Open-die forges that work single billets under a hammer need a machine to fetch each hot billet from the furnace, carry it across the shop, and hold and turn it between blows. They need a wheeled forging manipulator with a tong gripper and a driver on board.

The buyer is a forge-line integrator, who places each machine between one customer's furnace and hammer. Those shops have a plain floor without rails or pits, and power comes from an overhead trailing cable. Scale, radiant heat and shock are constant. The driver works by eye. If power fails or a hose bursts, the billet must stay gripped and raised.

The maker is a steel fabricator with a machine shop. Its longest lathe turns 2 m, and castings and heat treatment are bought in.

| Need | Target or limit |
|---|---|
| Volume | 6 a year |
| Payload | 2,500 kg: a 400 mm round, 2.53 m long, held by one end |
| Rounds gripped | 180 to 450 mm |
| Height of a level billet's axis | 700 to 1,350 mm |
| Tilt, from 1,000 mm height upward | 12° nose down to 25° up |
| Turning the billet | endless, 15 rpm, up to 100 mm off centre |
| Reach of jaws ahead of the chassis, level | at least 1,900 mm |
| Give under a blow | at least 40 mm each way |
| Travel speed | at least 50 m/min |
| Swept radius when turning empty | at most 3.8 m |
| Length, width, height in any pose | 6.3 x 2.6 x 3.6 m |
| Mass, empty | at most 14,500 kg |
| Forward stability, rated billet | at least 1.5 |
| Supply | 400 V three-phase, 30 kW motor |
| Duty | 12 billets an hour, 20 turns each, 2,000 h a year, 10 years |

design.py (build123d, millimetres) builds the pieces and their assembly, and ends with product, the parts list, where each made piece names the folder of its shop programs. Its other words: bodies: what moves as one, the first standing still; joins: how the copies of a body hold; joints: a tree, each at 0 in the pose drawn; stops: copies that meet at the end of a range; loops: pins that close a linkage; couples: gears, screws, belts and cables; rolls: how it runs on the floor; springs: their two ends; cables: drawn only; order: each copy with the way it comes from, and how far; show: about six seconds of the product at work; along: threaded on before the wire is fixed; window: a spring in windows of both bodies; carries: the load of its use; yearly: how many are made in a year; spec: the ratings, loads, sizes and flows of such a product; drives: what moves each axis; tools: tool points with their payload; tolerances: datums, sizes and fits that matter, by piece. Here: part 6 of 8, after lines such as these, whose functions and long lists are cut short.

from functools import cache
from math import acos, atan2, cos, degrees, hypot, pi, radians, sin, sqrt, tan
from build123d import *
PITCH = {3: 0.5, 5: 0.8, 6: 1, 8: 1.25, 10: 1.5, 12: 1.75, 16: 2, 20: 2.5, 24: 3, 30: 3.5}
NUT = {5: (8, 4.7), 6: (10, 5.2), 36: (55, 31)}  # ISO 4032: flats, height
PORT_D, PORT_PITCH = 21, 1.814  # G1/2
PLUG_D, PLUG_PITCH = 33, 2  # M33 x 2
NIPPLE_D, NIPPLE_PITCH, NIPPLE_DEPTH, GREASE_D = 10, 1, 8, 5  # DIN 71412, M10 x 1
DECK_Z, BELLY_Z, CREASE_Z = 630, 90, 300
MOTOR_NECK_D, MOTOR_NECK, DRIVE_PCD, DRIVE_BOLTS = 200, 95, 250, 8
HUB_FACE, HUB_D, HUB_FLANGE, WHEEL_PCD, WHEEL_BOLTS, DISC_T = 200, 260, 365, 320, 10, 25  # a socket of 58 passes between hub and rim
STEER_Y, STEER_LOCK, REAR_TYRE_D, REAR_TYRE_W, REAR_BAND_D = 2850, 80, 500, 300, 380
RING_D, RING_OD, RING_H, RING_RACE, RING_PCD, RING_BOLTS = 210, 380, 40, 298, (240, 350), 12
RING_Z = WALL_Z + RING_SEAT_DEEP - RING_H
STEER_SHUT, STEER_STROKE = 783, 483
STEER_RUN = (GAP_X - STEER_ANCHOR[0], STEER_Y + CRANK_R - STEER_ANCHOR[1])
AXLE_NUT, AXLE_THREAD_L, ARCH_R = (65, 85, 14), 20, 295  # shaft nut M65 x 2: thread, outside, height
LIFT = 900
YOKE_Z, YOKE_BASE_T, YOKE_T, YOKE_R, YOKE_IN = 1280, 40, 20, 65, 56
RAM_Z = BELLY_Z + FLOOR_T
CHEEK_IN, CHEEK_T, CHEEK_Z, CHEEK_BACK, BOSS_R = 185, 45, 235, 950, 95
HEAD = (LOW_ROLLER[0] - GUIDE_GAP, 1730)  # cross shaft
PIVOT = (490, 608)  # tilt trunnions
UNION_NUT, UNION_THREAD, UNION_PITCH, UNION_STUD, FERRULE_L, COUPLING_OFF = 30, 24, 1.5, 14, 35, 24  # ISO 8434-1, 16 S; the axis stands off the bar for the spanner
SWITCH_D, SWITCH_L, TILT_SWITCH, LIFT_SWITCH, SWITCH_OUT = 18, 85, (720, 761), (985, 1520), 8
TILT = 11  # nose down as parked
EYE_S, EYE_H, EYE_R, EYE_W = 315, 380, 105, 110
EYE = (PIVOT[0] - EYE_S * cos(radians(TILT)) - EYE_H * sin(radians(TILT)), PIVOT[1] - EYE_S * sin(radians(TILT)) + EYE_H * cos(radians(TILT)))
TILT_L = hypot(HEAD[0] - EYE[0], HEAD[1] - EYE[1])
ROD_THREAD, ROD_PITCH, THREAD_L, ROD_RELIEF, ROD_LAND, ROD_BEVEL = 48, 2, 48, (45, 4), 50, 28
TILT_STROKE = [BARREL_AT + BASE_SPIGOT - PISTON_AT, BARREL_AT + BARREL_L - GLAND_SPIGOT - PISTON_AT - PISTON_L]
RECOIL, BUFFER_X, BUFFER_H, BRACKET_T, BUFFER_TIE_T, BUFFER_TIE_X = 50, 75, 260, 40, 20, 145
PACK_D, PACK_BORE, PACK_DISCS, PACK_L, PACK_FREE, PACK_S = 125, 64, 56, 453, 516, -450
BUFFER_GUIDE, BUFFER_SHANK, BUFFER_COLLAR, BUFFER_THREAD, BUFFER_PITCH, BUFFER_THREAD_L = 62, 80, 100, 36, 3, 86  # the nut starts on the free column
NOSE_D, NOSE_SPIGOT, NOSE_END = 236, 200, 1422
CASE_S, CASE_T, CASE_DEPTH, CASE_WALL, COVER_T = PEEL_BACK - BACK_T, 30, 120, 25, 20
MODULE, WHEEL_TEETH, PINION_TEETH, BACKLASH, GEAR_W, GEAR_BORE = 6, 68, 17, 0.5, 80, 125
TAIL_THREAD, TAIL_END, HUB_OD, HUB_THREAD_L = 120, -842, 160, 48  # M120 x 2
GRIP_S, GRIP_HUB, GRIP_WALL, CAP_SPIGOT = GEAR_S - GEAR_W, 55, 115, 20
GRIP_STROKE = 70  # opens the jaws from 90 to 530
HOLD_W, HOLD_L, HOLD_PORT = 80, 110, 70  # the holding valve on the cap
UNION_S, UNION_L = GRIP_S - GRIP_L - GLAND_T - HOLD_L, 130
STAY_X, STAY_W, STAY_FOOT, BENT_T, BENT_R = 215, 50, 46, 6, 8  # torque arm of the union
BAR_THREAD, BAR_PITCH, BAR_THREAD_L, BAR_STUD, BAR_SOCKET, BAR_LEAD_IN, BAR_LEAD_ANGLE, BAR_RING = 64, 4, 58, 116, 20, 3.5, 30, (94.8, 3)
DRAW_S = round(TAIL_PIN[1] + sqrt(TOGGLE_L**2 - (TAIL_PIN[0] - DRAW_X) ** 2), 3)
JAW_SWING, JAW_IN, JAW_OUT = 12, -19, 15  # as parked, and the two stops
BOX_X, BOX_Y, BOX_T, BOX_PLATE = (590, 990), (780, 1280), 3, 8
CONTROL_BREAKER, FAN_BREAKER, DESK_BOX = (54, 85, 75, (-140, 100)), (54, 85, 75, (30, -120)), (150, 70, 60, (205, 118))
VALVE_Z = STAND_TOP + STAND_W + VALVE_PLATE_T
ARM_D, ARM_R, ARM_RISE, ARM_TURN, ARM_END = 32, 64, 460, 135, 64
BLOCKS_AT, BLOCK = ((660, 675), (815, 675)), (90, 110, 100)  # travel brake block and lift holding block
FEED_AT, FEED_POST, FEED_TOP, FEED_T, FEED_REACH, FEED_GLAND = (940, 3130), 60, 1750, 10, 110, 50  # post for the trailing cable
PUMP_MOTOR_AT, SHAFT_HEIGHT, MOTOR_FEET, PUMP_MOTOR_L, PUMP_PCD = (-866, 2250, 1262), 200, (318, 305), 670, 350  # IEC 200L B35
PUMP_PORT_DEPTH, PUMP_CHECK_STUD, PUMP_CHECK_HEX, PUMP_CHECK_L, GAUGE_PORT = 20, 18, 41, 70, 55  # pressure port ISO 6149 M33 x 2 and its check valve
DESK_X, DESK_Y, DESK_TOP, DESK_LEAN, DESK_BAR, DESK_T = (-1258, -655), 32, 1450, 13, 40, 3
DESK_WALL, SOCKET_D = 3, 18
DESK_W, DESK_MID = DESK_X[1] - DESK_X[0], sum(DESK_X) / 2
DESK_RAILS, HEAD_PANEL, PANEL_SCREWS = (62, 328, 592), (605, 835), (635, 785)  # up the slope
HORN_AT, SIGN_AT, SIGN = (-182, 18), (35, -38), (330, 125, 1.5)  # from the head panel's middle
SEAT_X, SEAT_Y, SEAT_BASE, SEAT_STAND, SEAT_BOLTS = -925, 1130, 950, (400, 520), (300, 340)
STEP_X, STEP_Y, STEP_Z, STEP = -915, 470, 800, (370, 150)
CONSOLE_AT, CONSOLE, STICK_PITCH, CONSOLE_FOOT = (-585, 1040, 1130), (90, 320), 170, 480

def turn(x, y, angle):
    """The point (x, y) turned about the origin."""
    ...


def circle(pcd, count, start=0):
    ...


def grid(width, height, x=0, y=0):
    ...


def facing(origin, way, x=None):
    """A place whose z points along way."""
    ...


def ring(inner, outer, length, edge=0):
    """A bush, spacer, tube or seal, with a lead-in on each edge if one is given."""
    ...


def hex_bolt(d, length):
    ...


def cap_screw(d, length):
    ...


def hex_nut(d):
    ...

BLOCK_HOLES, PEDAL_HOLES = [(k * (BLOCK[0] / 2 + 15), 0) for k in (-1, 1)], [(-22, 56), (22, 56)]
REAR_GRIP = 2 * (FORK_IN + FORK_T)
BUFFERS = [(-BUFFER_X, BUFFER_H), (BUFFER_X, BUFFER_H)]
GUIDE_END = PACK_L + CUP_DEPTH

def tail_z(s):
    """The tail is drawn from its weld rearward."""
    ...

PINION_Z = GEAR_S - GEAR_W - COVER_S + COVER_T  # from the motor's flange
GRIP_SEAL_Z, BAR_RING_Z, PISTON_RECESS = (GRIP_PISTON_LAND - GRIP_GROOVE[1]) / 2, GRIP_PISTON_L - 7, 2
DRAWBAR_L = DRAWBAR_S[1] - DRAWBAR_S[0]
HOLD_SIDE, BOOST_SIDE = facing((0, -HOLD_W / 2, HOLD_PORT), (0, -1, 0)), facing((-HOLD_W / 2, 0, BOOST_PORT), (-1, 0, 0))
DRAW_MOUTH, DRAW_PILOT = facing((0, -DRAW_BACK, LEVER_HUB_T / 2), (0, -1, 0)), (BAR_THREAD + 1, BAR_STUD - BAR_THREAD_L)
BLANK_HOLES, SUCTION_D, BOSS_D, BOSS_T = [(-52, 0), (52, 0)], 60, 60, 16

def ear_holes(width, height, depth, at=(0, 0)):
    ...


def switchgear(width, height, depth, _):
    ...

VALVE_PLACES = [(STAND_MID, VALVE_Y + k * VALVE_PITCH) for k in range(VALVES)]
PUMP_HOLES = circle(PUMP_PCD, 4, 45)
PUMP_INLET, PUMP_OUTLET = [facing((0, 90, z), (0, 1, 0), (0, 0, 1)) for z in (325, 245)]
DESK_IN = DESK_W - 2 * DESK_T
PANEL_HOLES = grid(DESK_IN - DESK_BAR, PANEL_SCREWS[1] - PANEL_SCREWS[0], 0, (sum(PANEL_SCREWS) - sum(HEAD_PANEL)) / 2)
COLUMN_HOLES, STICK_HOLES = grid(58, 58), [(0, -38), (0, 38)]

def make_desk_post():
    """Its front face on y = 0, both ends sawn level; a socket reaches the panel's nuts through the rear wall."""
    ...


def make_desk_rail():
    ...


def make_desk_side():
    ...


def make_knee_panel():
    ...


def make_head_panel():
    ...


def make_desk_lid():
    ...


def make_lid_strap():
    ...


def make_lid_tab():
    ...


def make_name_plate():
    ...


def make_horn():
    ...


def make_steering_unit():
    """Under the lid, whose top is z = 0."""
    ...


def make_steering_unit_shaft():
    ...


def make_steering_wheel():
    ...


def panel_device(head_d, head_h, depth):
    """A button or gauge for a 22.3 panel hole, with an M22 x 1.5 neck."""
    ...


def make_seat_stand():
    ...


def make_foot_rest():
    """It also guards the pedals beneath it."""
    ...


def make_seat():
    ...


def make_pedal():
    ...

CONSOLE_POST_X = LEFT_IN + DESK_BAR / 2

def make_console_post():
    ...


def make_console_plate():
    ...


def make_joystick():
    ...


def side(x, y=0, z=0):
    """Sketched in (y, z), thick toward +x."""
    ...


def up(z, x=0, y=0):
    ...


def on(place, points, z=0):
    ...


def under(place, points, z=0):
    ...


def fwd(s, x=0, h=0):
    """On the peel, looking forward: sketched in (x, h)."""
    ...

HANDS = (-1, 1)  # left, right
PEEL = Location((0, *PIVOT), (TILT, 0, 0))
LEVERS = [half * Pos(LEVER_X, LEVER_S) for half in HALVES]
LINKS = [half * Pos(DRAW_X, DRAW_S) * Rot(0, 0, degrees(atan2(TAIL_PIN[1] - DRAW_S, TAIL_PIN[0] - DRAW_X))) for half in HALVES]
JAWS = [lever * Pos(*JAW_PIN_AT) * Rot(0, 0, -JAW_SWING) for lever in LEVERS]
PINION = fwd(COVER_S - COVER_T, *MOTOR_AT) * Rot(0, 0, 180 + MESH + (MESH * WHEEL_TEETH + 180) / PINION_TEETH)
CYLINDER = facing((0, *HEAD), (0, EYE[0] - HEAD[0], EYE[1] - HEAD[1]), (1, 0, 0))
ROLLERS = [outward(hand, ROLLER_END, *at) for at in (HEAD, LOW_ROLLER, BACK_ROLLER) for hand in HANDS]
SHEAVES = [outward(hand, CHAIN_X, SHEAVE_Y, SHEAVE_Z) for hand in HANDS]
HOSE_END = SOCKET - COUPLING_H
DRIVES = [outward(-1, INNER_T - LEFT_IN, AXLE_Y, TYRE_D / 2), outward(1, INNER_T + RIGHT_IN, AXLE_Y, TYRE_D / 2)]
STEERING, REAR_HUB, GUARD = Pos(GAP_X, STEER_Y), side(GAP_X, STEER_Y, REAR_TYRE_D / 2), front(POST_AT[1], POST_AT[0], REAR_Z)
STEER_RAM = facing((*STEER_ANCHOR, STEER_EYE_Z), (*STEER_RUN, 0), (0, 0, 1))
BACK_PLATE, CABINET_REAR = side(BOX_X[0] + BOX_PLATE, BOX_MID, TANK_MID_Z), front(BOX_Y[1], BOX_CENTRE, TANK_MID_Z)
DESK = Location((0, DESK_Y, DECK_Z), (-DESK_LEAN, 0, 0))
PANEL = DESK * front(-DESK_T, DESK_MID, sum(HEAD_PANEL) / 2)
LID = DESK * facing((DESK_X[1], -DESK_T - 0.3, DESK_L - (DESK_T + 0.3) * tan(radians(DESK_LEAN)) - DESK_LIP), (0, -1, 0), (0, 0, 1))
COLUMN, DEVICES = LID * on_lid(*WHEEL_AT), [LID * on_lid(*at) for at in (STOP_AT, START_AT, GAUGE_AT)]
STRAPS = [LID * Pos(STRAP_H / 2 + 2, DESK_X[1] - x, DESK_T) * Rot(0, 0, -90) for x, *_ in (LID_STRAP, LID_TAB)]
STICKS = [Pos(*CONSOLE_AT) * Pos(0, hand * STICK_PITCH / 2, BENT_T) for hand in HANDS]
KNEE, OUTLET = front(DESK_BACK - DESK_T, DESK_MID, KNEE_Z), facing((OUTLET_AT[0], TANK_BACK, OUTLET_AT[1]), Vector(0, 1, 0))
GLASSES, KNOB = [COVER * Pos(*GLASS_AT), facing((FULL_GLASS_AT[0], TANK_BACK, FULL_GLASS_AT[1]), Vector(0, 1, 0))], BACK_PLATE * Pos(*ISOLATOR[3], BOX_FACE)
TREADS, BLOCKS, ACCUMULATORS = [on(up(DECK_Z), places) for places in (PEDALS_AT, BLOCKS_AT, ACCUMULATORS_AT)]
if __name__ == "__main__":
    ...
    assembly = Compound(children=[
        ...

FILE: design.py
        # driver's station
        *[DESK * Pos(DESK_MID + hand * (DESK_IN - DESK_BAR) / 2, 0) * make_desk_post() for hand in HANDS],  # Desk post
        *[DESK * side(DESK_X[0] + DESK_T + DESK_BAR, DESK_BAR / 2, z) * make_desk_rail() for z in DESK_RAILS],  # Desk rail
        *[side(x) * make_desk_side() for x in (DESK_X[0], DESK_X[1] - DESK_T)],  # Desk side
        KNEE * up(-DESK_T) * make_knee_panel(),  # Knee panel-1
        KNEE * Pos(*DESK_BOX[3]) * switchgear(*DESK_BOX),  # Desk terminal box-1
        *[p * cap_screw(5, 16) for p in under(KNEE, ear_holes(*DESK_BOX), -DESK_T)],  # Desk box screw
        *[p * hex_nut(5) for p in on(KNEE, ear_holes(*DESK_BOX), 5)],  # Desk box nut
        PANEL * up(-DESK_T) * make_head_panel(),  # Head panel-1
        *[p * hex_bolt(6, 16) for p in on(PANEL, PANEL_HOLES)],  # Panel bolt
        *[p * hex_nut(6) for p in under(PANEL, PANEL_HOLES, -DESK_T - DESK_WALL) + under(PANEL, [HORN_AT], -DESK_T)],  # Desk nut
        PANEL * Pos(*SIGN_AT) * make_name_plate(),  # Name plate-1
        PANEL * Pos(*HORN_AT) * make_horn(),  # Horn-1
        LID * make_desk_lid(),  # Desk lid-1
        STRAPS[0] * make_lid_strap(),  # Lid strap-1
        STRAPS[1] * make_lid_tab(),  # Lid tab-1
        COLUMN * make_steering_unit(),  # Steering unit-1
        COLUMN * up(-44.9) * make_steering_unit_shaft(),  # Steering unit shaft-1
        COLUMN * make_steering_wheel(),  # Steering wheel-1
        *[p * hex_bolt(10, 16) for p in on(COLUMN, COLUMN_HOLES)],  # Steering unit bolt
        DEVICES[0] * panel_device(40, 32, 45),  # Emergency stop button-1
        DEVICES[1] * panel_device(30, 20, 45),  # Start button-1
        DEVICES[2] * panel_device(63, 32, 25),  # Pressure gauge-1
        *[p * up(-t - 6) * ring(22, 30, 6) for p, t in (*[(device, DESK_T) for device in DEVICES], (KNOB, BOX_T))],  # Panel nut
        facing((SEAT_X - SEAT_STAND[0] / 2, SEAT_Y - SEAT_STAND[1] / 2, DECK_Z), (0, 1, 0), (0, 0, 1)) * make_seat_stand(),  # Seat stand-1
        Pos(SEAT_X, SEAT_Y, SEAT_BASE) * make_seat(),  # Seat-1
        *[p * hex_bolt(8, 20) for p in under(Pos(SEAT_X, SEAT_Y, SEAT_BASE), grid(*SEAT_BOLTS), -BENT_T)],  # Seat bolt
        facing((STEP_X - STEP[0] / 2, STEP_Y + STEP[1] / 2, DECK_Z), (1, 0, 0), (0, 0, 1)) * make_foot_rest(),  # Foot rest-1
        *[p * make_pedal() for p in TREADS],  # Pedal
        *[p * cap_screw(6, 16) for pedal in TREADS for p in on(pedal, PEDAL_HOLES, 8)],  # Pedal screw
        Pos(CONSOLE_POST_X, CONSOLE_AT[1], CONSOLE_FOOT) * make_console_post(),  # Console post-1
        Pos(*CONSOLE_AT) * make_console_plate(),  # Console plate-1
        *[p * make_joystick() for p in STICKS],  # Joystick
        *[p * cap_screw(6, 12) for stick in STICKS for p in on(stick, STICK_HOLES, 6)],  # Joystick screw
    ])


# ================================================================ product
S235, S355, C45, CRMO, BRONZE, IRON = "mild steel S235", "structural steel S355", "steel C45", "alloy steel 42CrMo4", "phosphor bronze", "ductile iron"
CASE_STEEL = "case-hardening steel 16MnCr5"
YELLOW, DARK, GREY, BLACK, BRIGHT = "#f5a51c paint", "#3b3a3c paint", "#62656a paint", "blackened steel", "steel"
SLATE, RUSTY, OILED, BROWN, ZINC = "#4b5661 paint", "#6e5244 paint", "#2c2a29 paint", "#7d6546 paint", "zinc steel"
X, Y, Z = Vector(1, 0, 0), Vector(0, 1, 0), Vector(0, 0, 1)
FORE, TOP = Vector(0, *turn(-1, 0, TILT)), Vector(0, *turn(0, 1, TILT))  # along the peel, and square to it


def point(place):
    return [round(v, 4) for v in (place.position if isinstance(place, Location) else place)]


def normal(place):
    return Plane(place).z_dir


def copies(text):
    """'Pin-1..3, Plate' stands for Pin-1, Pin-2, Pin-3 and Plate-1."""
    names = []
    for item in text.split(", "):
        name, _, numbers = item.rpartition("-") if item[-1].isdigit() else (item, "", "1")
        first, _, last = numbers.partition("..")
        names += [f"{name}-{k}" for k in range(int(first), int(last or first) + 1)]
    return names


def made(material, finish, names, folder=None, **more):
    return {name: {"folder": folder or name.lower().replace(" ", "_"), "material": material, "finish": finish, **more} for name in names.split(", ")}


def standard(size, names, finish=ZINC):
    return {name: {"bought": size, "finish": finish} for name in names.split(", ")}


def bought(size, material, finish, grams, threads=(), **more):
    return {"bought": size, "material": material, "finish": finish, "grams": grams, **({"threads": threads} if threads else {}), **more}


def thread(male, d, start, end, places=((0, 0),), pitch=None):
    return [{"male": male, "d": d, "pitch": pitch or PITCH[d], "from": point((x, y, start)), "to": point((x, y, end))} for x, y in places]


def join(kind, *rows):
    """Each row joins one copy to several, or two lists in pairs."""
    pairs = []
    for first, second in rows:
        first, second = copies(first), copies(second)
        pairs += zip(first * len(second) if len(first) == 1 else first, second)
    return [[a, b, kind] for a, b in pairs]


def joint(name, kind, parent, child, at, axis, limits=None, **more):
    return {"name": name, "type": kind, "on": parent, "moves": child, "at": point(at), "axis": point(axis), **({"range": limits} if limits else {}), **more}


def put(names, way=Z, travel=0, *onward):
    """One step: the copies come in from this way; further moves follow as way and travel."""
    items = [names] if names[0] == "@" else copies(names)
    if onward:
        moves = (way, travel, *onward)
        return {"put": items, "path": [point(w * t) for w, t in zip(moves[::2], moves[1::2])]}
    return {"put": items, "from": point(way), "travel": travel} if travel else {"put": items}


def each(names, way, travel):
    return [put(name, way, travel) for name in copies(names)]


def group(name, *steps):
    return {"group": name, "steps": list(steps)}


WHEEL_DRIVE = "hydraulic wheel motor 50 cm3 with planetary gearbox 25:1 and spring-applied brake, 2.5 kN m at 140 bar, 250 bar at most"
FRONT_WHEEL, REAR_WHEEL = "solid rubber press-on wheel 560 x 356, 9 t", "solid polyurethane press-on wheel 500 x 300, 9 t"
SLEWING_RING, STEERING_RAM = "crossed roller slewing bearing 210 x 380 x 40", "hydraulic cylinder 100/56 x 483 with greased spherical eyes, 160 bar"
LIFT_RAM, ROTATION_MOTOR = "hydraulic cylinder 100/70 x 450 with hose-burst valve, 160 bar", "hydraulic orbital motor 500 cm3 with cross-port relief valves, 1.2 kN m"
UNION_NAME, STEERING_UNIT = "two-passage hydraulic rotary union M33 x 2, 250 bar", "hydrostatic steering unit 630 cm3 with relief valve 125 bar"
CLIP_70, CLIP_50 = "shaft circlip DIN 471 70 x 2.5, groove 67 x 2.65", "shaft circlip DIN 471 50 x 2, groove 47 x 2.15"
SHAFT_PAIR, NOSE_BEARING = "taper roller bearing 32926, 130 x 180 x 32", "spherical roller bearing 23934 W33 C3, 170 x 230 x 45, static 660 kN"
CHAIN = "duplex roller chain ANSI 140-2, pitch 44.45, 43 links, 340 kN"
VALVE = "solenoid pilot directional valve {} ISO 4401-07 with throttle on sub-plate, one plug, 24 V 30 W"
ROD_FOOT, ROD_TIP = CASE_S - PACK_S - CASE_T, GUIDE_END + BUFFER_THREAD_L

# Hexagon bolts are of class 10.9, socket screws of 12.9; all go in with thread-locking compound.
PIECES = {
    **made(S355, YELLOW, "Inner wall, Outer wall, Left rib, Right rib, Left deck, Right deck, Rear deck, Bulkhead, Tail plate, Side rib, Upright, Keeper bar, Mast cap, Lamp bracket, Top beam end, "
           "Left gusset, Right gusset, Chain lug, Yoke base, Yoke cheek, Chain guard, Steering anchor, Steering stop, Steering crank, Steering post, Fork top, Fork leg, Carriage cheek, Upper tie, Lower tie, "
           "Anchor pad, Carriage lug, Pipe post, Pipe bar, Pipe bulkhead, Head tube, Rod eye, Left cradle wall, Right cradle wall, Cradle sole, Cradle rear roof, Cradle roof, Cradle ear, "
           "Cradle bridge, Cradle lip, Recoil stop, Buffer bracket, Buffer tie, Axle boss, Lift cam, Level mark, Collar, Drive surround, Guard lug, Guard post"),
    **made(S355, DARK, "Skid, Toe bar, Cross member, Foot beam, Floor plate, Rest pad, Brace tube, Saddle, Cylinder base, Tilt cylinder barrel, Gland, Grip cap, Peel tube, "
           "Peel strip, Key block, Key strip, Strip cleat, Peel front plate, Peel rear plate, Peel nose, Bearing seat, Gear case wall, Gear case cover"),
    **made(S355, DARK, "Gear case plate", threads=thread(False, BUFFER_THREAD, 0, CASE_T, BUFFERS, BUFFER_PITCH)),
    **made(S355, GREY, "Tong nose, Guide block"),
    **made(S355, RUSTY, "Track bar"),
    **made(S355, BRIGHT, "Gear spacer, Axle spacer, Bearing sleeve, Pinion washer, Roller washer, Roller spacer"),
    **made(CRMO, YELLOW, "Shaft journal"),
    **made(S355, BRIGHT, "Shaft tail", threads=thread(True, TAIL_THREAD, tail_z(GRIP_S) + 5, tail_z(TAIL_END), pitch=2)),
    **made(CRMO, DARK, "Grip cylinder barrel", threads=thread(False, TAIL_THREAD, 0, HUB_THREAD_L, pitch=2)),
    **made(S235, YELLOW, "Left housing front, Right housing front, Ballast slab, Top beam, Torque arm, Tank floor, Tank side, Tank back, Tank baffle, Suction stub, Tank roof, Tank frame, Tank cover, Blanking block, "
           "Blanking pad, Tank boss, Handle plate, Cover handle, Hook stud, Cover hook, Cabinet back, Cabinet front side, Cabinet rear side, Cabinet floor, Cabinet roof, Cabinet frame, Cabinet cover, Stand foot, Stand post, "
           "Stand rail, Stand cross plate, Valve plate, Motor table leg, Motor table, Desk post, Desk rail, Desk side, Knee panel, Head panel, Desk lid, Seat stand, Foot rest, Console post, Console plate, "
           "Feed post, Feed plate, Lid strap, Lid tab"),
    **made(S235, YELLOW, "Tank foot, Cabinet foot", "foot_angle"),
    **made(S235, BROWN, "Motor feed pipe, Motor return pipe, Tilt up pipe, Grip open pipe, Grip close pipe, Tilt down elbow, Tilt down pipe, Cable arm"),
    **made(S235, "#2f4f9e paint", "Name plate"),
    **made(C45, BLACK, "Sheave, Mast roller, Buffer cup"),
    **made(CRMO, "chrome", "Tilt cylinder rod", threads=thread(True, ROD_THREAD, 1, THREAD_L + 1, pitch=ROD_PITCH)),
    **made(CRMO, "chrome", "Drawbar", threads=[t for z in (0, DRAWBAR_L - BAR_STUD) for t in thread(True, BAR_THREAD, z, z + BAR_STUD, pitch=BAR_PITCH)]),
    **made(IRON, "cast iron", "Grip piston", threads=thread(False, BAR_THREAD, PISTON_RECESS, PISTON_RECESS + BAR_THREAD_L, pitch=BAR_PITCH)),
    **made(CRMO, BLACK, "Buffer rod", threads=thread(True, BUFFER_THREAD, ROD_FOOT, ROD_FOOT + CASE_T - 5, pitch=BUFFER_PITCH) + thread(True, BUFFER_THREAD, GUIDE_END + 5, ROD_TIP, pitch=BUFFER_PITCH)),
    **made(CRMO, BLACK, "Rear axle", threads=thread(True, AXLE_NUT[0], -REAR_GRIP - AXLE_THREAD_L, 2 - REAR_GRIP, pitch=2)),
    **made(CASE_STEEL, BRIGHT, "Lever bush, Toggle bush, Jaw bush, Journal ring"),
    **made(IRON, "cast iron", "Piston", threads=thread(False, ROD_THREAD, 0, THREAD_L + 1, pitch=ROD_PITCH)),
    **made(CRMO, BLACK, "Steering stud, Sheave pin, Anchor pin, Roller axle, Cross shaft, Trunnion, Eye pin, Draw head, Toggle pin, Toggle plate, Gear wheel, Pinion"),
    **made(CRMO, GREY, "Tong head, Tong lever, Lever pin"),
    **made(CRMO, RUSTY, "Jaw pin"),
    **made("cast steel", SLATE, "Jaw"),
    **made(BRONZE, "bronze", "Sheave bush, Roller bush, Eye bush", "long_bush"),
    **made(BRONZE, "bronze", "Head bush, Trunnion bush", "short_bush"),
    **made(BRONZE, "bronze", "Guide shoe, Liner, Gland bush, Grip bush, Drawbar bush, Guide plate"),
    **made("rubber NBR", "black rubber", "Tank gasket, Cabinet gasket"),
    **standard("ISO4017 M24x300", "Ballast bolt"), **standard("ISO4017 M30x70 10.9", "Head bolt", BLACK),
    "Head washer": bought("hardened washer ISO 7092, 31 x 50 x 4, 300 HV", "steel", BLACK, 38),
    "Motor hose clamp": bought("twin hose clamp DIN 3015-3 for 2 x 20, with steel cover plate", "PP", "black plastic", 85),
    "Union hose clamp": bought("twin hose clamp DIN 3015-3 for 2 x 16, with steel cover plate", "PP", "black plastic", 60),
    "Lead clip": bought("split block clamp for one cable of 8", "PA6", "black plastic", 5),
    **standard("ISO4017 M8x50", "Hose clamp bolt"), **standard("ISO4762 M5x20", "Lead clip screw"),
    **standard("ISO4017 M20x80", "Wheel motor bolt"), **standard("ISO4017 M20x65", "Gear case bolt"), **standard("ISO4017 M20x55", "Wheel bolt"),
    **standard("ISO4017 M16x65", "Crank bolt"), **standard("ISO4017 M16x40", "Pump motor bolt, Pump bolt"),
    **standard("ISO4017 M12x90", "Fork bolt"), **standard("ISO4017 M12x80", "Slewing ring bolt"), **standard("ISO4017 M12x65", "Shoe bolt"), **standard("ISO4017 M12x40", "Trunnion bolt"),
    **standard("ISO4017 M12x35", "Stud bolt"), **standard("ISO4017 M12x30", "Top beam bolt"), **standard("ISO4017 M12x25", "Pinion bolt with thread lock"), **standard("ISO4017 M12x20", "Torque arm bolt with thread lock"),
    **standard("ISO4017 M10x35", "Case cover bolt, Guide plate bolt, Guard bolt"), **standard("ISO4017 M10x40", "Blanking bolt", YELLOW), **standard("ISO4017 M10x25", "Filter bolt"),
    **standard("ISO4017 M10x20", "Foot bolt, Stand bolt, Accumulator bolt, Cooler bolt, Block bolt"), **standard("ISO4017 M8x20", "Tank cover bolt", YELLOW), **standard("ISO4017 M10x16", "Steering unit bolt"),
    **standard("ISO4017 M8x20", "Seat bolt"), **standard("ISO4017 M8x12", "Cabinet cover bolt, Earth bolt"), **standard("ISO4017 M6x16", "Panel bolt", YELLOW),
    **standard("ISO4762 M20x70", "Yoke screw", BLACK), **standard("ISO4762 M16x55", "Lift cylinder screw", BLACK), **standard("ISO4762 M12x35", "Rotation motor screw", BLACK),
    **standard("ISO4762 M10x40", "Barrel screw", BLACK), **standard("ISO4762 M10x30", "Valve screw", BLACK), **standard("ISO4762 M8x50", "Relief valve screw", BLACK),
    **standard("ISO4762 M6x16", "Pedal screw"), **standard("ISO4762 M6x12", "Joystick screw"), **standard("ISO4762 M5x12", "Switchgear screw"),
    **standard("ISO4762 M5x16", "Inlet screw, Desk box screw"), **standard("ISO4032 M5", "Inlet nut, Desk box nut"), **standard("ISO4032 M6", "Desk nut"),
    **standard("ISO10642 M12x55", "Side liner screw", BLACK), **standard("ISO10642 M12x45", "Sole liner screw", BLACK),
    **standard("ISO4026 M8x20", "Toggle set screw, Piston set screw", BLACK), **standard("ISO4026 M10x25", "Pin set screw", BLACK), **standard("ISO4026 M10x20", "Jaw set screw", BLACK),
    **standard("ISO2338 20x45", "Steering dowel", BRIGHT), **standard("ISO2338 10x120", "Axle dowel", BRIGHT), **standard("ISO2338 12x60", "Gear case dowel", BRIGHT), **standard("ISO2338 8x35", "Case cover dowel", BRIGHT),
    **{name: bought(CLIP_70, "spring steel", BLACK, 22, flexible=True) for name in ("Sheave circlip", "Cross shaft circlip", "Eye circlip")},
    "Stud circlip": bought(CLIP_50, "spring steel", BLACK, 10, flexible=True),
    "Anchor circlip": bought("shaft circlip DIN 471 30 x 1.5, groove 28.6 x 1.6", "spring steel", BLACK, 3.3, flexible=True),
    "Jaw circlip": bought("shaft circlip DIN 471 60 x 2, groove 57 x 2.15", "spring steel", BLACK, 13, flexible=True),
    "Lever circlip": bought("shaft circlip DIN 471 90 x 3, groove 86.5 x 3.15", "spring steel", BLACK, 44, flexible=True),
    "Hub set screw": bought("set screw with brass tip M8 x 20", "steel", BLACK, 6, thread(True, 8, -20, 0)),
    "Buffer nut": bought("hexagon nut ISO 8673 M36 x 3, class 10", "steel", ZINC, 390, thread(False, BUFFER_THREAD, 0, NUT[BUFFER_THREAD][1], pitch=BUFFER_PITCH)),
    "Axle nut": bought("self-locking shaft nut M65 x 2, 85 x 14", "steel", ZINC, 250, thread(False, AXLE_NUT[0], 0, AXLE_NUT[2], pitch=2)),
    "Grease nipple": bought("cone-headed grease nipple M10 x 1", "zinc steel", ZINC, 6.1, thread(True, NIPPLE_D, -5.5, 0, pitch=NIPPLE_PITCH)),
    "Gear key": bought("parallel key DIN 6885 A 32 x 18 x 70", "steel", BRIGHT, 285),
    "Pinion key": bought("parallel key DIN 6885 A 12 x 8 x 70", "steel", BRIGHT, 50),
    "Buffer spring": bought(f"disc spring column, {PACK_DISCS} discs DIN 2093 B 125 x 64 x 5 in series between two 20 mm rings, free length {PACK_FREE}, 217 N/mm", "spring steel", BLACK, 22700),
    "Wheel bearing cup": bought("taper roller bearing 30214, 70 x 125 x 26.25", "steel", BRIGHT, 450),
    "Wheel bearing cone": bought("taper roller bearing 30214, 70 x 125 x 26.25", "steel", BRIGHT, 850),
    "Nose bearing outer ring": bought(NOSE_BEARING, "steel", BRIGHT, 1900),
    "Nose bearing inner ring": bought(NOSE_BEARING, "steel", BRIGHT, 3500),
    "Shaft bearing cup": bought(SHAFT_PAIR, "steel", BRIGHT, 650),
    "Shaft bearing cone": bought(SHAFT_PAIR, "steel", BRIGHT, 1750),
    "Shaft bearing spacer": bought("matched spacer ring for a face-to-face pair 32926", "steel", BRIGHT, 150),
    "Wheel seal": bought("radial shaft seal 95 x 125 x 12 NBR", "rubber NBR", "black rubber", 85),
    "Piston O-ring": bought("O-ring 49 x 3 NBR 90", "rubber NBR", "black rubber", 1.4),
    "O-ring": bought("O-ring 170 x 5 NBR 90", "rubber NBR", "black rubber", 13),
    "Rod seal": bought("hydraulic rod seal 70 x 85 x 10, polyurethane u-cup, 400 bar", "rubber", "black rubber", 16),
    "Wiper": bought("hydraulic rod wiper seal 70 x 78 x 6, polyurethane", "rubber", "black rubber", 6),
    "Drawbar seal": bought("hydraulic rod seal 90 x 105 x 10, polyurethane u-cup, 400 bar", "rubber", "black rubber", 20),
    "Drawbar wiper": bought("hydraulic rod wiper seal 90 x 98 x 6, polyurethane", "rubber", "black rubber", 8),
    "Drawbar O-ring": bought("O-ring 89 x 3 NBR 90", "rubber NBR", "black rubber", 2.5),
    "Grip cap O-ring": bought("O-ring 240 x 5 NBR 90", "rubber NBR", "black rubber", 18),
    "Grip cap back-up ring": bought("back-up ring 241.8 x 250 x 1.5, PTFE, scarf cut, ISO 3601-4", "PTFE", "white plastic", 10, flexible=True),
    "Grip piston seal": bought("hydraulic piston seal 250 x 234 x 12, NBR, 400 bar", "rubber NBR", "black rubber", 78),
    "Piston seal": bought("hydraulic piston seal 180 x 164 x 12, NBR, 400 bar", "rubber NBR", "black rubber", 55),
    "Nose seal": bought("radial shaft seal 200 x 230 x 15 FKM", "rubber FKM", "black rubber", 220),
    "Hub seal": bought("radial shaft seal 160 x 190 x 15 NBR", "rubber NBR", "black rubber", 180),
    "Wheel motor case": bought(WHEEL_DRIVE, "steel", DARK, 62000, thread(False, 20, 0, 35, circle(DRIVE_PCD, DRIVE_BOLTS, 22.5))),
    "Wheel motor hub": bought(WHEEL_DRIVE, "steel", DARK, 58000, thread(False, 20, HUB_FACE - 30, HUB_FACE, circle(WHEEL_PCD, WHEEL_BOLTS))),
    "Front rim": bought(FRONT_WHEEL, "steel", YELLOW, 58000),
    "Front tyre": bought(FRONT_WHEEL, "rubber", "black rubber", 46000),
    "Rear rim": bought(REAR_WHEEL, "steel", YELLOW, 88000),
    "Rear tyre": bought(REAR_WHEEL, "rubber", "black rubber", 28000),
    "Slewing outer ring": bought(SLEWING_RING, "steel", BLACK, 11500, thread(False, 12, 0, RING_H, circle(RING_PCD[1], RING_BOLTS))),
    "Slewing inner ring": bought(SLEWING_RING, "steel", BLACK, 11000, thread(False, 12, 0, RING_H, circle(RING_PCD[0], RING_BOLTS))),
    "Steering cylinder barrel": bought(STEERING_RAM, "steel", DARK, 21000),
    "Steering cylinder rod": bought(STEERING_RAM, "steel", "chrome", 17000),
    "Lift cylinder barrel": bought(LIFT_RAM, "steel", YELLOW, 42000),
    "Lift cylinder rod": bought(LIFT_RAM, "steel", "chrome", 21000, thread(False, 20, YOKE_Z - RAM_Z - 40, YOKE_Z - RAM_Z)),
    "Lift chain front fall": bought(CHAIN, "steel", OILED, 14000),
    "Lift chain arc": bought(CHAIN, "steel", OILED, 5400),
    "Chain anchor": bought("chain anchor clevis for ANSI 140-2", "steel", DARK, 3000),
    "Rotation motor case": bought(ROTATION_MOTOR, "cast iron", DARK, 20000),
    "Rotation motor shaft": bought(ROTATION_MOTOR, "steel", BRIGHT, 3000, thread(False, 12, PINION_Z + GEAR_W - 27, PINION_Z + GEAR_W - 1)),
    "Union rotor": bought(UNION_NAME, "steel", ZINC, 1700, thread(True, PLUG_D, -25, 0, pitch=PLUG_PITCH)),
    "Union housing": bought(UNION_NAME, "steel", ZINC, 3000, thread(False, 12, UNION_L - 20, UNION_L)),
    "Hose fitting": bought("straight hose fitting G1/2, 24 deg cone", "steel", ZINC, 90, thread(True, PORT_D, -12, 0, pitch=PORT_PITCH)),
    "Banjo fitting": bought("banjo fitting G1/2 for 12 mm pipe", "steel", ZINC, 90, thread(True, PORT_D, -12, 0, pitch=PORT_PITCH)),
    "Hose-burst valve": bought("hose-burst valve in a straight G1/2 fitting, 80 l/min, 350 bar", "steel", ZINC, 110, thread(True, PORT_D, -12, 0, pitch=PORT_PITCH)),
    "Pipe coupling": bought("weld-on bulkhead coupling 16 S with cutting ring", "steel", BROWN, 400, thread(True, UNION_THREAD, HOSE_END, HOSE_END + UNION_STUD, pitch=UNION_PITCH)),
    "Throttle valve": bought("in-line throttle check valve 16 S, 350 bar", "steel", BROWN, 550),
    "Hose end": bought("crimped hose end 16 S with swivel nut", "steel", BROWN, 130, thread(False, UNION_THREAD, 0, UNION_STUD - 2, pitch=UNION_PITCH)),
    "Hose union": bought("stand pipe 16 S with swivel nut and hose union", "steel", BROWN, 400, thread(False, UNION_THREAD, 0, UNION_STUD - 2, pitch=UNION_PITCH)),
    "Swivel union": bought("stand pipe 16 S with swivel nut and in-line swivel joint, 350 bar", "steel", "#77746e paint", 950, thread(False, UNION_THREAD, 0, UNION_STUD - 2, pitch=UNION_PITCH)),
    "Check valve": bought("pilot-operated check valve 80 l/min, 350 bar", "steel", YELLOW, 1500, thread(False, UNION_THREAD, 0, UNION_STUD - 2, pitch=UNION_PITCH)),
    "Counterbalance valve": bought("counterbalance valve 60 l/min, 350 bar", "steel", YELLOW, 2000, thread(False, UNION_THREAD, 0, UNION_STUD - 2, pitch=UNION_PITCH)),

    "Directional valve": bought(VALVE.format("4/3, A and B to T in the centre,"), "cast iron", YELLOW, 14000),
    "Rotation valve": bought(VALVE.format("4/3, closed centre,"), "cast iron", YELLOW, 14000),
    "Travel valve": bought(VALVE.format("4/3, proportional with its own ramp amplifier, A and B to T in the centre,"), "cast iron", YELLOW, 14000),
    "Brake valve": bought(VALVE.format("3/2, spring return, A to T when unpowered,"), "cast iron", YELLOW, 14000),
    "Travel brake block": bought("motion control block: two counterbalance valves, cross-port relief valves 160 bar and make-up checks, 120 l/min", "steel", YELLOW, 7500),
    "Lift holding block": bought("pilot-operated check valve block with port relief valve 160 bar, 120 l/min", "steel", YELLOW, 7500),
    "Grip holding valve": bought("pilot-operated check valve block M33 x 2, 4.5:1, with relief valve 220 bar and ports for accumulator and intensifier, 80 l/min, 350 bar", "steel", ZINC, 4900,
                                 thread(True, PLUG_D, -25, 0, pitch=PLUG_PITCH) + thread(False, PLUG_D, HOLD_L - 27, HOLD_L, pitch=PLUG_PITCH)),
    "Grip accumulator": bought("diaphragm accumulator 0.5 l G1/2, precharge 130 bar, 250 bar", "steel", DARK, 2000, thread(True, PORT_D, -12, 0, pitch=PORT_PITCH)),
    "Grip intensifier": bought("cartridge pressure intensifier 1.5:1, M33 x 2, 15 l/min, 350 bar", "steel", ZINC, 1600, thread(True, PLUG_D, -25, 0, pitch=PLUG_PITCH)),
    "Lift accumulator": bought("bladder accumulator 6 l, precharge 85 bar, 330 bar, on its foot", "steel", DARK, 22000),
    "Relief valve": bought("pressure relief valve, 50 to 210 bar", "steel", YELLOW, 1400),
    "Return filter": bought("tank-top return filter 10 micron with clogging gauge and down pipe", "aluminium", DARK, 5000),
    "Stop valve": bought("needle stop valve M33 x 2 with handwheel", "steel", DARK, 3800, thread(True, PLUG_D, -14, 0, pitch=PLUG_PITCH)),
    "Drain plug": bought("oil drain plug M33 x 2 with its sealing ring", "steel", ZINC, 260, thread(True, PLUG_D, -BOSS_T, 0, pitch=PLUG_PITCH)),
    "Filler breather": bought("filler breather M33 x 2", "steel", DARK, 600, thread(True, PLUG_D, -14, 0, pitch=PLUG_PITCH)),
    "Sight glass rim": bought("oil sight glass M33 x 2", "steel", YELLOW, 140, thread(True, PLUG_D, -14, 0, pitch=PLUG_PITCH)),
    "Sight glass pane": bought("oil sight glass M33 x 2", "glass", "#1d1a14 plastic", 22),
    "Accumulator": bought("bladder accumulator 6 l, 330 bar, on its foot", "steel", DARK, 22000),
    "Oil cooler": bought("air oil cooler with fan 400 V 250 W", "aluminium", DARK, 24000),
    "Pump motor": bought("three-phase motor IEC 200L B35, 400 V 30 kW, 1470 rpm", "cast iron", YELLOW, 250000, thread(False, 16, PUMP_MOTOR_L - 18, PUMP_MOTOR_L, PUMP_HOLES)),
    "Tandem pump": bought("tandem pump, pressure-compensated piston 63 cm3 and gear 20 cm3, 210 bar, with bell housing and coupling", "cast iron", DARK, 62000,
                          [{"male": False, "d": PLUG_D, "pitch": PLUG_PITCH, "from": point(PUMP_OUTLET), "to": point(PUMP_OUTLET * up(-PUMP_PORT_DEPTH))}]),
    "Pump check valve": bought("screw-in check valve M33 x 2 with a gauge port at its outlet, 120 l/min, 350 bar", "steel", ZINC, 700, thread(True, PLUG_D, -PUMP_CHECK_STUD, 0, pitch=PLUG_PITCH)),
    "Isolator": bought("main isolator switch 400 V 100 A", "plastic", "grey plastic", 700),
    "Isolator handle": bought("door-interlocking rotary handle IP65 with its seal, for a 22.3 hole", "plastic", "red plastic", 90, thread(True, 22, -15, 0, pitch=1.5)),
    "DC breaker": bought("circuit breaker 24 V DC 10 A, 1 pole", "plastic", "grey plastic", 120),
    "Relay module": bought("relay module, three relays with two changeover contacts each, 24 V 8 A", "plastic", "grey plastic", 200),
    **{name: bought("inductive proximity switch M18 x 1 with lock nut, 24 V, normally open, range 12", "steel", ZINC, 110, thread(True, SWITCH_D, 0, nut, pitch=1))
       for name, nut in (("Tilt switch", CHEEK_T), ("Lift switch", CHEEK_T + SWITCH_OUT))},
    "Breaker": bought("earth-leakage circuit breaker 400 V 63 A, curve D", "plastic", "grey plastic", 500),
    "Control breaker": bought("circuit breaker 400 V 6 A, 3 pole", "plastic", "grey plastic", 350),
    "Fan breaker": bought("motor circuit breaker 400 V 1 A, 3 pole", "plastic", "grey plastic", 350),
    "Desk terminal box": bought("terminal box, 25 ways, with cable glands", "plastic", "grey plastic", 450),
    "Earth lock washer": bought("toothed lock washer DIN 6797 A 8.4", "spring steel", ZINC, 0.7),
    "Earth lug": bought("earth cable lug 16 mm2 for M8", "copper", "copper", 12),
    "Contactor": bought("contactor 400 V 65 A, coil 24 V, with two auxiliary contacts", "plastic", "grey plastic", 1000),
    "Overload relay": bought("thermal overload relay 48 to 65 A", "plastic", "grey plastic", 450),
    "Phase monitor": bought("phase monitor relay 400 V", "plastic", "grey plastic", 200),
    "Control supply": bought("power supply 400 V to 24 V 20 A", "plastic", "grey plastic", 1300),
    "Terminal strip": bought("terminal strip, 40 ways, with earth terminal", "plastic", "grey plastic", 700),
    "Supply inlet": bought("CEE appliance inlet 400 V 63 A, 5 pole", "plastic", "red plastic", 600, thread(True, 82, 92, 110, pitch=2)),
    "Supply connector": bought("CEE connector 400 V 63 A, 5 pole, IP67 with locking ring", "plastic", "red plastic", 900, thread(False, 82, 92, 110, pitch=2)),
    "Feed gland": bought("cable gland M50 x 1.5 with bell mouth and strain relief", "steel", ZINC, 600, thread(True, FEED_GLAND, -FEED_T, 0, pitch=1.5)),
    "Duct grommet": bought("rubber grommet 110, pierced to grip four cables", "rubber", "black rubber", 105),
    "Roof grommet": bought("rubber grommet 50, pierced to grip three cables", "rubber", "black rubber", 42),
    "Conduit grommet": bought("rubber grommet for conduit 32", "rubber", "black rubber", 9),
    "Junction box": bought("conduit junction box M32 x 1.5 with cable gland", "aluminium", DARK, 600, thread(False, ARM_D, -16, 0, pitch=1.5)),
    "Mast lamp": bought("work lamp 24 V 20 W on M12 stud", "aluminium", "#7a5a30 paint", 450, thread(True, 12, -25, 0)),
    "Horn": bought("disc horn 24 V 50 W on M6 stud", "steel", YELLOW, 250, thread(True, 6, -10, 0)),
    "Steering unit": bought(STEERING_UNIT, "cast iron", DARK, 6500, thread(False, 10, -DESK_T - 18, -DESK_T, COLUMN_HOLES)),
    "Steering unit shaft": bought(STEERING_UNIT, "steel", BRIGHT, 230),
    "Steering wheel": bought("steering wheel 330 with splined hub", "plastic", "black plastic", 1200),
    "Emergency stop button": bought("emergency stop button 22 mm, 2 NC, 24 V", "plastic", "red plastic", 80, thread(True, 22, -15, 0, pitch=1.5)),
    "Start button": bought("push button 22 mm, 1 NO, 24 V", "plastic", "green plastic", 50, thread(True, 22, -15, 0, pitch=1.5)),
    "Pressure gauge": bought("pressure gauge 63, 250 bar", "steel", ZINC, 220, thread(True, 22, -15, 0, pitch=1.5)),
    "Panel nut": bought("panel nut M22 x 1.5", "steel", ZINC, 12, thread(False, 22, 0, 6, pitch=1.5)),
    "Seat": bought("driver's seat", "plastic", "black plastic", 14000, thread(False, 8, 0, 20, grid(*SEAT_BOLTS))),
    "Pedal": bought("proportional foot pedal with switch contact, 24 V", "steel", DARK, 900),
    "Joystick": bought("two-axis joystick switch with thumb button, 24 V", "plastic", "black plastic", 450),
}
PIECES["Draw head"]["threads"] = [{"male": False, "d": BAR_THREAD, "pitch": BAR_PITCH, "from": point(DRAW_MOUTH * up(-DRAW_PILOT[1])), "to": point(DRAW_MOUTH * up(-BAR_STUD - 4))}]
PIECES["Grip holding valve"]["threads"] += [{"male": False, "d": d, "pitch": pitch, "from": point(mouth), "to": point(mouth * up(-depth))}
                                            for mouth, d, pitch, depth in ((HOLD_SIDE, PORT_D, PORT_PITCH, 14), (BOOST_SIDE, PLUG_D, PLUG_PITCH, 27))]

BODIES = {
    "frame": "Inner wall-1",
    "left wheel": "Wheel motor hub-1, Front rim-1, Front tyre-1, Wheel bolt-1..10",
    "right wheel": "Wheel motor hub-2, Front rim-2, Front tyre-2, Wheel bolt-11..20",
    "fork": "Steering post, Slewing inner ring, Fork top, Fork leg-1..2, Fork bolt-1..12, Steering dowel-1..14, Wheel bearing cone-1..2, Axle spacer-1..2, Bearing sleeve, Rear axle, Axle nut, Pin set screw-1..2, "
            "Steering crank, Crank bolt-1..8, Steering stud-1, Stud bolt-1..6, Stud circlip-1",
    "rear wheel": "Rear rim, Rear tyre, Wheel bearing cup-1..2, Wheel seal-1..2",
    "steering barrel": "Steering cylinder barrel",
    "steering rod": "Steering cylinder rod",
    "steering wheel": "Steering wheel, Steering unit shaft",
    **{f"ram {k}": f"Lift cylinder rod-{k}, Yoke base-{k}, Yoke cheek-{2 * k - 1}..{2 * k}, Chain guard-{k}, Yoke screw-{k}, Sheave pin-{k}, Sheave circlip-{k}, Grease nipple-{k}, "
       f"Pin set screw-{2 * k + 1}..{2 * k + 2}, Lift chain arc-{k}" for k in (1, 2)},
    **{f"sheave {k}": f"Sheave-{k}, Sheave bush-{k}" for k in (1, 2)},
    "carriage": "Carriage cheek-1..2, Upper tie, Lower tie, Anchor pad-1..2, Carriage lug-1..2, Guide shoe-1..4, Shoe bolt-1..8, Roller axle-1..4, Cross shaft, Roller washer, Cross shaft circlip, Trunnion-1..2, "
                "Trunnion bolt-1..8, Pipe post-1..2, Pipe bar, Pipe bulkhead, Pipe coupling-1..12, Motor feed pipe, Motor return pipe, Tilt up pipe, Grip open pipe, Grip close pipe, Tilt down elbow, "
                "Tilt down pipe, Throttle valve, Check valve, Counterbalance valve, Chain anchor-3..4, Anchor pin-3..4, Anchor circlip-3..4, Grease nipple-3..10, Pin set screw-7..8, "
                "Axle boss-1..4, Axle dowel-1..4, Roller spacer-1..2, Tilt switch, Lift switch, Hose end-1..8, Hose union, Swivel union, Lead clip-2, Lead clip screw-2",
    **{f"roller {k}": f"Mast roller-{k}, Roller bush-{k}" for k in range(1, 7)},
    "tilt barrel": "Tilt cylinder barrel, Head tube, Head bush-1..2, Saddle-1..2, Cylinder base, Gland, Gland bush, Barrel screw-1..12, O-ring-1, Rod seal, Wiper, Hose fitting-1, Hose-burst valve, Grease nipple-11",
    "tilt rod": "Tilt cylinder rod, Piston-1, Piston set screw-1, Piston seal-1, Piston O-ring-1, Rod eye, Eye bush",
    "cradle": "Left cradle wall, Right cradle wall, Cradle sole, Cradle rear roof, Cradle roof, Cradle bridge, Cradle lip-1..2, Recoil stop, Cradle ear-1..2, Buffer bracket-1..2, Buffer tie-1..2, Trunnion bush-1..2, Liner-1..8, "
              "Side liner screw-1..8, Sole liner screw-1..8, Eye pin, Eye circlip, Grease nipple-12, Grease nipple-17..20, Pin set screw-9..10, Motor hose clamp-1..2, Union hose clamp-1..2, Hose clamp bolt-1..4",
    "peel": "Peel tube, Peel strip-1..4, Key block, Key strip, Strip cleat-1..2, Peel front plate, Peel rear plate, Peel nose, Nose bearing outer ring, Nose seal, Bearing seat, Shaft bearing cup-1..2, "
            "Shaft bearing spacer, Grease nipple-13..14, Gear case plate, Gear case wall, Gear case bolt-1..4, Gear case dowel-1..2, Gear case cover, Case cover bolt-1..10, Case cover dowel-1..2, Hub seal, "
            "Rotation motor case, Rotation motor screw-1..4, Union housing, Torque arm, Torque arm bolt with thread lock-1..2, Buffer rod-1..2, Buffer spring-1..2, Buffer cup-1..2, Buffer nut-1..4",
    "pinion": "Pinion, Rotation motor shaft, Pinion key, Pinion washer, Pinion bolt with thread lock",
    "shaft": "Shaft journal, Shaft tail, Level mark, Collar, Nose bearing inner ring, Journal ring-1..2, Shaft bearing cone-1..2, Gear spacer, Gear key, Gear wheel, Grip cylinder barrel, Hub set screw, Drawbar seal, Drawbar wiper, Grip bush, Grip cap, "
             "Grip cap O-ring, Grip cap back-up ring, Barrel screw-13..36, Grip holding valve, Grip accumulator, Grip intensifier, Guide block-1..2, Guide plate-1..2, Guide plate bolt-1..4, "
             "Banjo fitting, Union rotor, Tong head, Head bolt-1..4, Head washer-1..4, Drawbar bush, Tong nose, Lever pin-1..2, Lever circlip-1..2, Grease nipple-15..16, Pin set screw-11..12",
    "drawbar": "Drawbar, Grip piston, Grip piston seal, Drawbar O-ring, Draw head, Toggle bush-1..2",
    **{f"link {k}": f"Toggle plate-{2 * k - 1}..{2 * k}, Toggle pin-{k}, Toggle pin-{k + 2}, Toggle set screw-{4 * k - 3}..{4 * k}, Grease nipple-{20 + k}, Grease nipple-{22 + k}" for k in (1, 2)},
    **{f"lever {k}": f"Tong lever-{k}, Lever bush-{k}, Jaw bush-{k}, Toggle bush-{k + 2}" for k in (1, 2)},
    **{f"jaw {k}": f"Jaw-{k}, Jaw pin-{k}, Jaw circlip-{k}, Jaw set screw-{k}, Grease nipple-{24 + k}" for k in (1, 2)},
}

JOINS = [
    # MAG fillet welds
    *join("weld", ("Inner wall-1", "Left rib-1..3, Left housing front, Left deck, Skid-1, Side rib, Brace tube, Left gusset, Console post"), ("Inner wall-2", "Right rib-1..3, Right housing front, Right deck, Skid-2, Right gusset"),
          *[(f"Inner wall-{k}", "Toe bar, Cross member, Foot beam, Floor plate, Bulkhead, Tail plate, Rear deck") for k in (1, 2)],
          ("Outer wall-1", "Left rib-1..3, Left housing front, Left deck, Tail plate, Rear deck"), ("Outer wall-2", "Right rib-1..3, Right housing front, Right deck, Tail plate, Rear deck"),
          ("Floor plate", "Cross member, Foot beam"), ("Foot beam", "Upright-1..2, Rest pad-1..2"), ("Cross member", "Chain lug-1..2"), ("Upright-1", "Brace tube, Left gusset"), ("Upright-2", "Right gusset, Lift cam"),
          *[("Upright-1..2", names) for names in ("Track bar-1..2", "Track bar-3..4", "Keeper bar-1..2", "Mast cap-1..2")], ("Mast cap-1..2", "Lamp bracket-1..2"), ("Top beam", "Top beam end-1..2"),
          ("Rear deck", "Steering anchor, Steering stop-1..2, Motor table leg-1..4, Feed post"), ("Feed post", "Feed plate"), ("Motor table", "Motor table leg-1..4"), ("Fork top", "Fork leg-1..2"),
          ("Yoke base-1", "Yoke cheek-1..2"), ("Yoke base-2", "Yoke cheek-3..4"), ("Chain guard-1", "Yoke cheek-1..2"), ("Chain guard-2", "Yoke cheek-3..4"),
          ("Upper tie", "Carriage cheek-1..2"), ("Lower tie", "Carriage cheek-1..2"), *[("Carriage cheek-1..2", names) for names in ("Anchor pad-1..2", "Axle boss-1..2", "Axle boss-3..4")],
          ("Anchor pad-1..2", "Carriage lug-1..2"), ("Carriage cheek-1..2", "Pipe post-1..2"), ("Pipe bar", "Pipe post-1..2, Pipe bulkhead, Pipe coupling-1..6"), ("Pipe bulkhead", "Pipe coupling-7..12"),
          ("Head tube", "Saddle-1..2"), ("Cylinder base", "Saddle-1..2, Tilt cylinder barrel"), ("Tilt cylinder rod", "Rod eye"),
          *[(wall, "Cradle sole, Cradle rear roof, Cradle roof, Cradle bridge, Recoil stop") for wall in ("Left cradle wall", "Right cradle wall")], ("Cradle roof", "Cradle ear-1..2, Recoil stop"),
          ("Left cradle wall, Right cradle wall", "Cradle lip-1..2"), ("Inner wall-1..2", "Drive surround-1..2"), ("Ballast slab-2", "Guard lug"), ("Desk lid", "Lid strap, Lid tab"),
          ("Cradle bridge", "Recoil stop"), ("Cradle rear roof", "Buffer bracket-1..2, Buffer tie-1..2"), ("Buffer tie-1", "Buffer bracket-1..2"), ("Buffer tie-2", "Buffer bracket-1..2"),
          ("Peel tube", "Peel strip-1..4, Key block, Key strip, Peel front plate, Peel rear plate"), ("Peel strip-3..4", "Strip cleat-1..2"), ("Peel front plate", "Peel nose"), ("Peel rear plate", "Bearing seat"),
          ("Shaft journal", "Shaft tail, Level mark, Collar"), ("Gear case plate", "Gear case wall"),
          ("Tong nose", "Tong head"), *[(f"Guide block-{k}", "Tong head, Tong nose") for k in (1, 2)],
          ("Tank floor", "Tank foot-1..2, Tank side-1..2, Tank back, Tank frame, Tank baffle"), ("Tank roof", "Tank side-1..2, Tank back, Tank frame"), ("Tank back", "Tank side-1..2, Suction stub, Tank boss-2..3, Tank baffle"), ("Tank frame", "Tank side-1..2"),
          ("Tank cover", "Handle plate-1..2, Hook stud, Tank boss-1, Blanking pad"), ("Handle plate-1..2", "Cover handle-1..2"), ("Hook stud", "Cover hook"),
          *[(name, "Cabinet front side, Cabinet rear side, Cabinet floor, Cabinet roof") for name in ("Cabinet back", "Cabinet frame")], ("Cabinet floor", "Cabinet foot-1..2"),
          ("Stand foot-1", "Stand post-1..2"), ("Stand foot-2", "Stand post-3..4"), ("Stand rail-1..2", "Stand post-1..2"), ("Stand rail-1..2", "Stand post-3..4"), ("Stand cross plate", "Stand post-1..2"),
          ("Valve plate", "Stand rail-1..2"), ("Stand rail-1", "Cable arm"), ("Desk post-1", "Desk rail-1..3"), ("Desk post-2", "Desk rail-1..3"), ("Desk post-1..2", "Desk side-1..2"),
          ("Left housing front", "Desk post-1..2, Desk side-1..2, Foot rest"), ("Knee panel", "Desk side-1..2"), ("Desk lid", "Desk side-1..2"), ("Left deck", "Seat stand"), ("Console post", "Console plate")),
    *join("press", ("Rear rim", "Wheel bearing cup-1..2, Wheel seal-1..2"), ("Sheave-1..2", "Sheave bush-1..2"), ("Steering post", "Steering dowel-1..14"),
          ("Gland", "Gland bush"), ("Grip cylinder barrel", "Grip bush"), ("Axle boss-1..4", "Roller axle-1..4"), ("Axle boss-1..4", "Axle dowel-1..4"),
          ("Cable arm, Cabinet roof, Cabinet rear side", "Conduit grommet, Roof grommet, Duct grommet"),
          ("Mast roller-1..6", "Roller bush-1..6"), ("Carriage cheek-1..2", "Roller axle-1..2"), ("Carriage cheek-1..2", "Roller axle-3..4"), ("Head tube", "Head bush-1..2"), ("Rod eye", "Eye bush"),
          ("Left cradle wall, Right cradle wall", "Trunnion bush-1..2"), ("Peel nose", "Nose seal"), ("Bearing seat", "Shaft bearing cup-1..2"), ("Shaft tail", "Shaft bearing cone-1..2"),
          ("Shaft journal", "Nose bearing inner ring, Journal ring-1..2"),
          ("Peel rear plate", "Gear case dowel-1..2"), ("Gear case wall", "Case cover dowel-1..2"), ("Gear case cover", "Hub seal"), ("Tong head", "Drawbar bush"),
          ("Steering unit shaft", "Steering wheel"),  # splined and held by the hub's nut
          ("Draw head", "Toggle bush-1..2"), ("Tong lever-1..2", "Toggle bush-3..4"), ("Tong lever-1..2", "Lever bush-1..2"), ("Tong lever-1..2", "Jaw bush-1..2"),
          *[(f"Toggle pin-{pin}", f"Toggle plate-{2 * k - 1}..{2 * k}") for k in (1, 2) for pin in (k, k + 2)]),
    # union nuts draw cutting rings into the pipes and can be undone
    *join("crimp", ("Motor feed pipe, Motor return pipe, Tilt up pipe, Grip open pipe, Grip close pipe, Tilt down elbow", "Pipe coupling-1..6"),
          ("Motor feed pipe, Motor return pipe, Tilt up pipe, Grip open pipe, Grip close pipe, Tilt down pipe", "Pipe coupling-7..12"), ("Throttle valve", "Tilt down elbow, Tilt down pipe")),
    *join("linked", ("Chain anchor-1..2", "Lift chain front fall-1..2"), ("Chain anchor-1..4", "Anchor pin-1..4"), ("Chain lug-1..2, Carriage lug-1..2", "Anchor pin-1..4")),  # pinned, and free to swing
    *join("snap", ("Cross shaft, Eye pin", "Cross shaft circlip, Eye circlip"), ("Steering stud-1..2", "Stud circlip-1..2"), ("Anchor pin-1..4", "Anchor circlip-1..4"),
          *[(f"{name} pin-1..2", f"{name} circlip-1..2") for name in ("Sheave", "Lever", "Jaw")]),
    *join("glue", ("Head panel", "Name plate")),
]


def tilt_stroke(raised):
    """The cylinder's stroke that raises the peel by this angle from where it is parked."""
    y, z = turn(EYE[0] - PIVOT[0], EYE[1] - PIVOT[1], -raised)
    return round(hypot(PIVOT[0] + y - HEAD[0], PIVOT[1] + z - HEAD[1]) - TILT_L, 1)


def tilt_angle(stroke):
    """How far this stroke raises the peel from where it is parked."""
    a, b = hypot(HEAD[0] - PIVOT[0], HEAD[1] - PIVOT[1]), hypot(EYE_S, EYE_H)
    parked, moved = (degrees(acos((a**2 + b**2 - length**2) / (2 * a * b))) for length in (TILT_L, TILT_L + stroke))
    return round(parked - moved, 2)


# "after" lifts the tongs clear of the floor, on which they are parked. Below 300 of lift the interlock ends the tilt at 10 degrees nose up, 5 short of the foot beam.
# The ranges of cylinder swings, levers and links are what their linkages give, in whole degrees.
JOINTS = [
    joint("left drive", "hinge", "frame", "left wheel", DRIVES[0], X),
    joint("right drive", "hinge", "frame", "right wheel", DRIVES[1], X),
    joint("steer", "hinge", "frame", "fork", STEERING * up(RING_Z + RING_H / 2), Z, [-STEER_LOCK, STEER_LOCK]),
    joint("rear wheel", "hinge", "fork", "rear wheel", REAR_HUB, X),
    joint("steering swing", "hinge", "frame", "steering barrel", STEER_RAM, Z, [-1, 11]),
    joint("steering stroke", "slide", "steering barrel", "steering rod", STEER_RAM, normal(STEER_RAM), [STEER_SHUT - hypot(*STEER_RUN), STEER_SHUT + STEER_STROKE - hypot(*STEER_RUN)]),
    joint("steering wheel", "hinge", "frame", "steering wheel", COLUMN, normal(COLUMN), holds_by="hand"),
    joint("lift", "slide", "frame", "carriage", (0, *HEAD), Z, [0, LIFT]),
    *[joint(f"ram {k + 1}", "slide", "frame", f"ram {k + 1}", p, Z, [0, LIFT / 2]) for k, p in enumerate(SHEAVES)],
    *[joint(f"sheave {k + 1}", "hinge", f"ram {k + 1}", f"sheave {k + 1}", p, X) for k, p in enumerate(SHEAVES)],
    *[joint(f"roller {k + 1}", "hinge", "carriage", f"roller {k + 1}", p, X) for k, p in enumerate(ROLLERS)],
    joint("tilt", "hinge", "carriage", "cradle", PEEL, -X, [tilt_angle(s) for s in TILT_STROKE[::-1]], after={"lift": LIFT}),
    joint("tilt swing", "hinge", "carriage", "tilt barrel", CYLINDER, X, [-1, 11]),
    joint("tilt stroke", "slide", "tilt barrel", "tilt rod", CYLINDER, normal(CYLINDER), TILT_STROKE, after={"lift": LIFT}),
    joint("recoil", "slide", "cradle", "peel", PEEL, FORE, [-RECOIL, RECOIL], after={"lift": LIFT}),
    joint("rotation", "hinge", "peel", "shaft", fwd(NOSE_END), FORE, after={"lift": LIFT}),
    joint("pinion", "hinge", "peel", "pinion", PINION, FORE),
    joint("grip", "slide", "shaft", "drawbar", fwd(DRAW_S), FORE, [0, GRIP_STROKE]),
    *[joint(f"lever {k + 1}", "hinge", "shaft", f"lever {k + 1}", p, -normal(p), [0, 21]) for k, p in enumerate(LEVERS)],
    *[joint(f"link {k + 1}", "hinge", "drawbar", f"link {k + 1}", p, normal(p), [-29, 0]) for k, p in enumerate(LINKS)],
    *[joint(f"jaw {k + 1}", "hinge", f"lever {k + 1}", f"jaw {k + 1}", p, -normal(p), [JAW_IN - JAW_SWING, JAW_OUT - JAW_SWING], after={"grip": GRIP_STROKE}, holds_by="load") for k, p in enumerate(JAWS)],
]


def marked(route):
    """Each point of a route with its body: a body's name holds for the points after it."""
    marks = []
    for item in route:
        if isinstance(item, str):
            body = item
        else:
            marks.append((body, Vector(point(item))))
    return marks


def arced(d, finish, radius, *route):
    """A hose or lead that runs straight between these points, with an arc of this radius at each corner."""
    marks = marked(route)
    ways = [(b - a).normalized() for (_, a), (_, b) in zip(marks, marks[1:])]
    stations = [(*marks[0], ways[0])]
    for (body, at), before, after in zip(marks[1:], ways, ways[1:]):
        half = radians(before.get_angle(after)) / 2
        back, crown = radius * tan(half), at + (after - before).normalized() * (radius / cos(half) - radius)
        stations += [(body, at - before * back, before), (body, crown, (before + after).normalized()), (body, at + after * back, after)]
    stations.append((*marks[-1], ways[-1]))
    return {"d": d, "finish": finish, "through": [[body, point(at), point(way)] for body, at, way in stations]}


def cable(d, finish, *route, corner=400):
    """A hose or cable along these points, its corners rounded."""
    marks = marked(route)
    stations = []
    for k, ((first, a), (second, b)) in enumerate(zip(marks, marks[1:])):
        way, length, ends = (b - a).normalized(), (b - a).length, (k > 0, k < len(marks) - 2)
        back = min(corner, length * (0.8 if sum(ends) < 2 else 0.5 if first == second else 0.25))
        stations.append((first, a + way * back * ends[0], way))
        if first != second or back * sum(ends) < length - 1:
            stations.append((second, b - way * back * ends[1], way))
    return {"d": d, "finish": finish, "through": [[body, point(at), point(way)] for body, at, way in stations]}


def leaving(place, straight=50):
    """A port or terminal, and the end of the straight length that stands off it."""
    return place, place * up(straight)


def entering(place, straight=50):
    return leaving(place, straight)[::-1]


def downward(x, y, z):
    return facing((x, y, z), -Z)


def valve_port(k, letter):
    x, y = grid(80, 36, *VALVE_PLACES[k])["APBT".index(letter)]
    return downward(x, y, VALVE_Z - 40)


def device_terminal(device, end, x=0, plate=BACK_PLATE):
    """On the top (1) or bottom (-1) of a piece of switchgear."""
    return plate * facing((device[3][0] + x, device[3][1] + end * device[1] / 2, 28), (0, end, 0))


def block_top(k, x, y=0):
    return BLOCKS[k] * Pos(x, y, BLOCK[2])


def desk_gland(end, x):
    return device_terminal(DESK_BOX, end, x, KNEE)


def steering_hose(n, x, y):
    """From a port under the steering unit down the desk's inner corner, and back along the deck's outer edge."""
    corner, edge = DESK_X[1] - 30 - 20 * n, -1165 - 18 * n
    return COLUMN * Pos(x, y, -133), COLUMN * Pos(x, y, -175), (corner, 430, 1215), (corner, 350 - 20 * n, 760), (-860, 350 - 20 * n, 642), (edge, 350 - 20 * n, 642), (edge, 800, 642), (edge, 2050, 645)


def through(place, lead, way=1):
    """The straight length of a cable in its grommet."""
    return place * Pos(*lead[1:], 60 * way), place * Pos(*lead[1:], -60 * way)
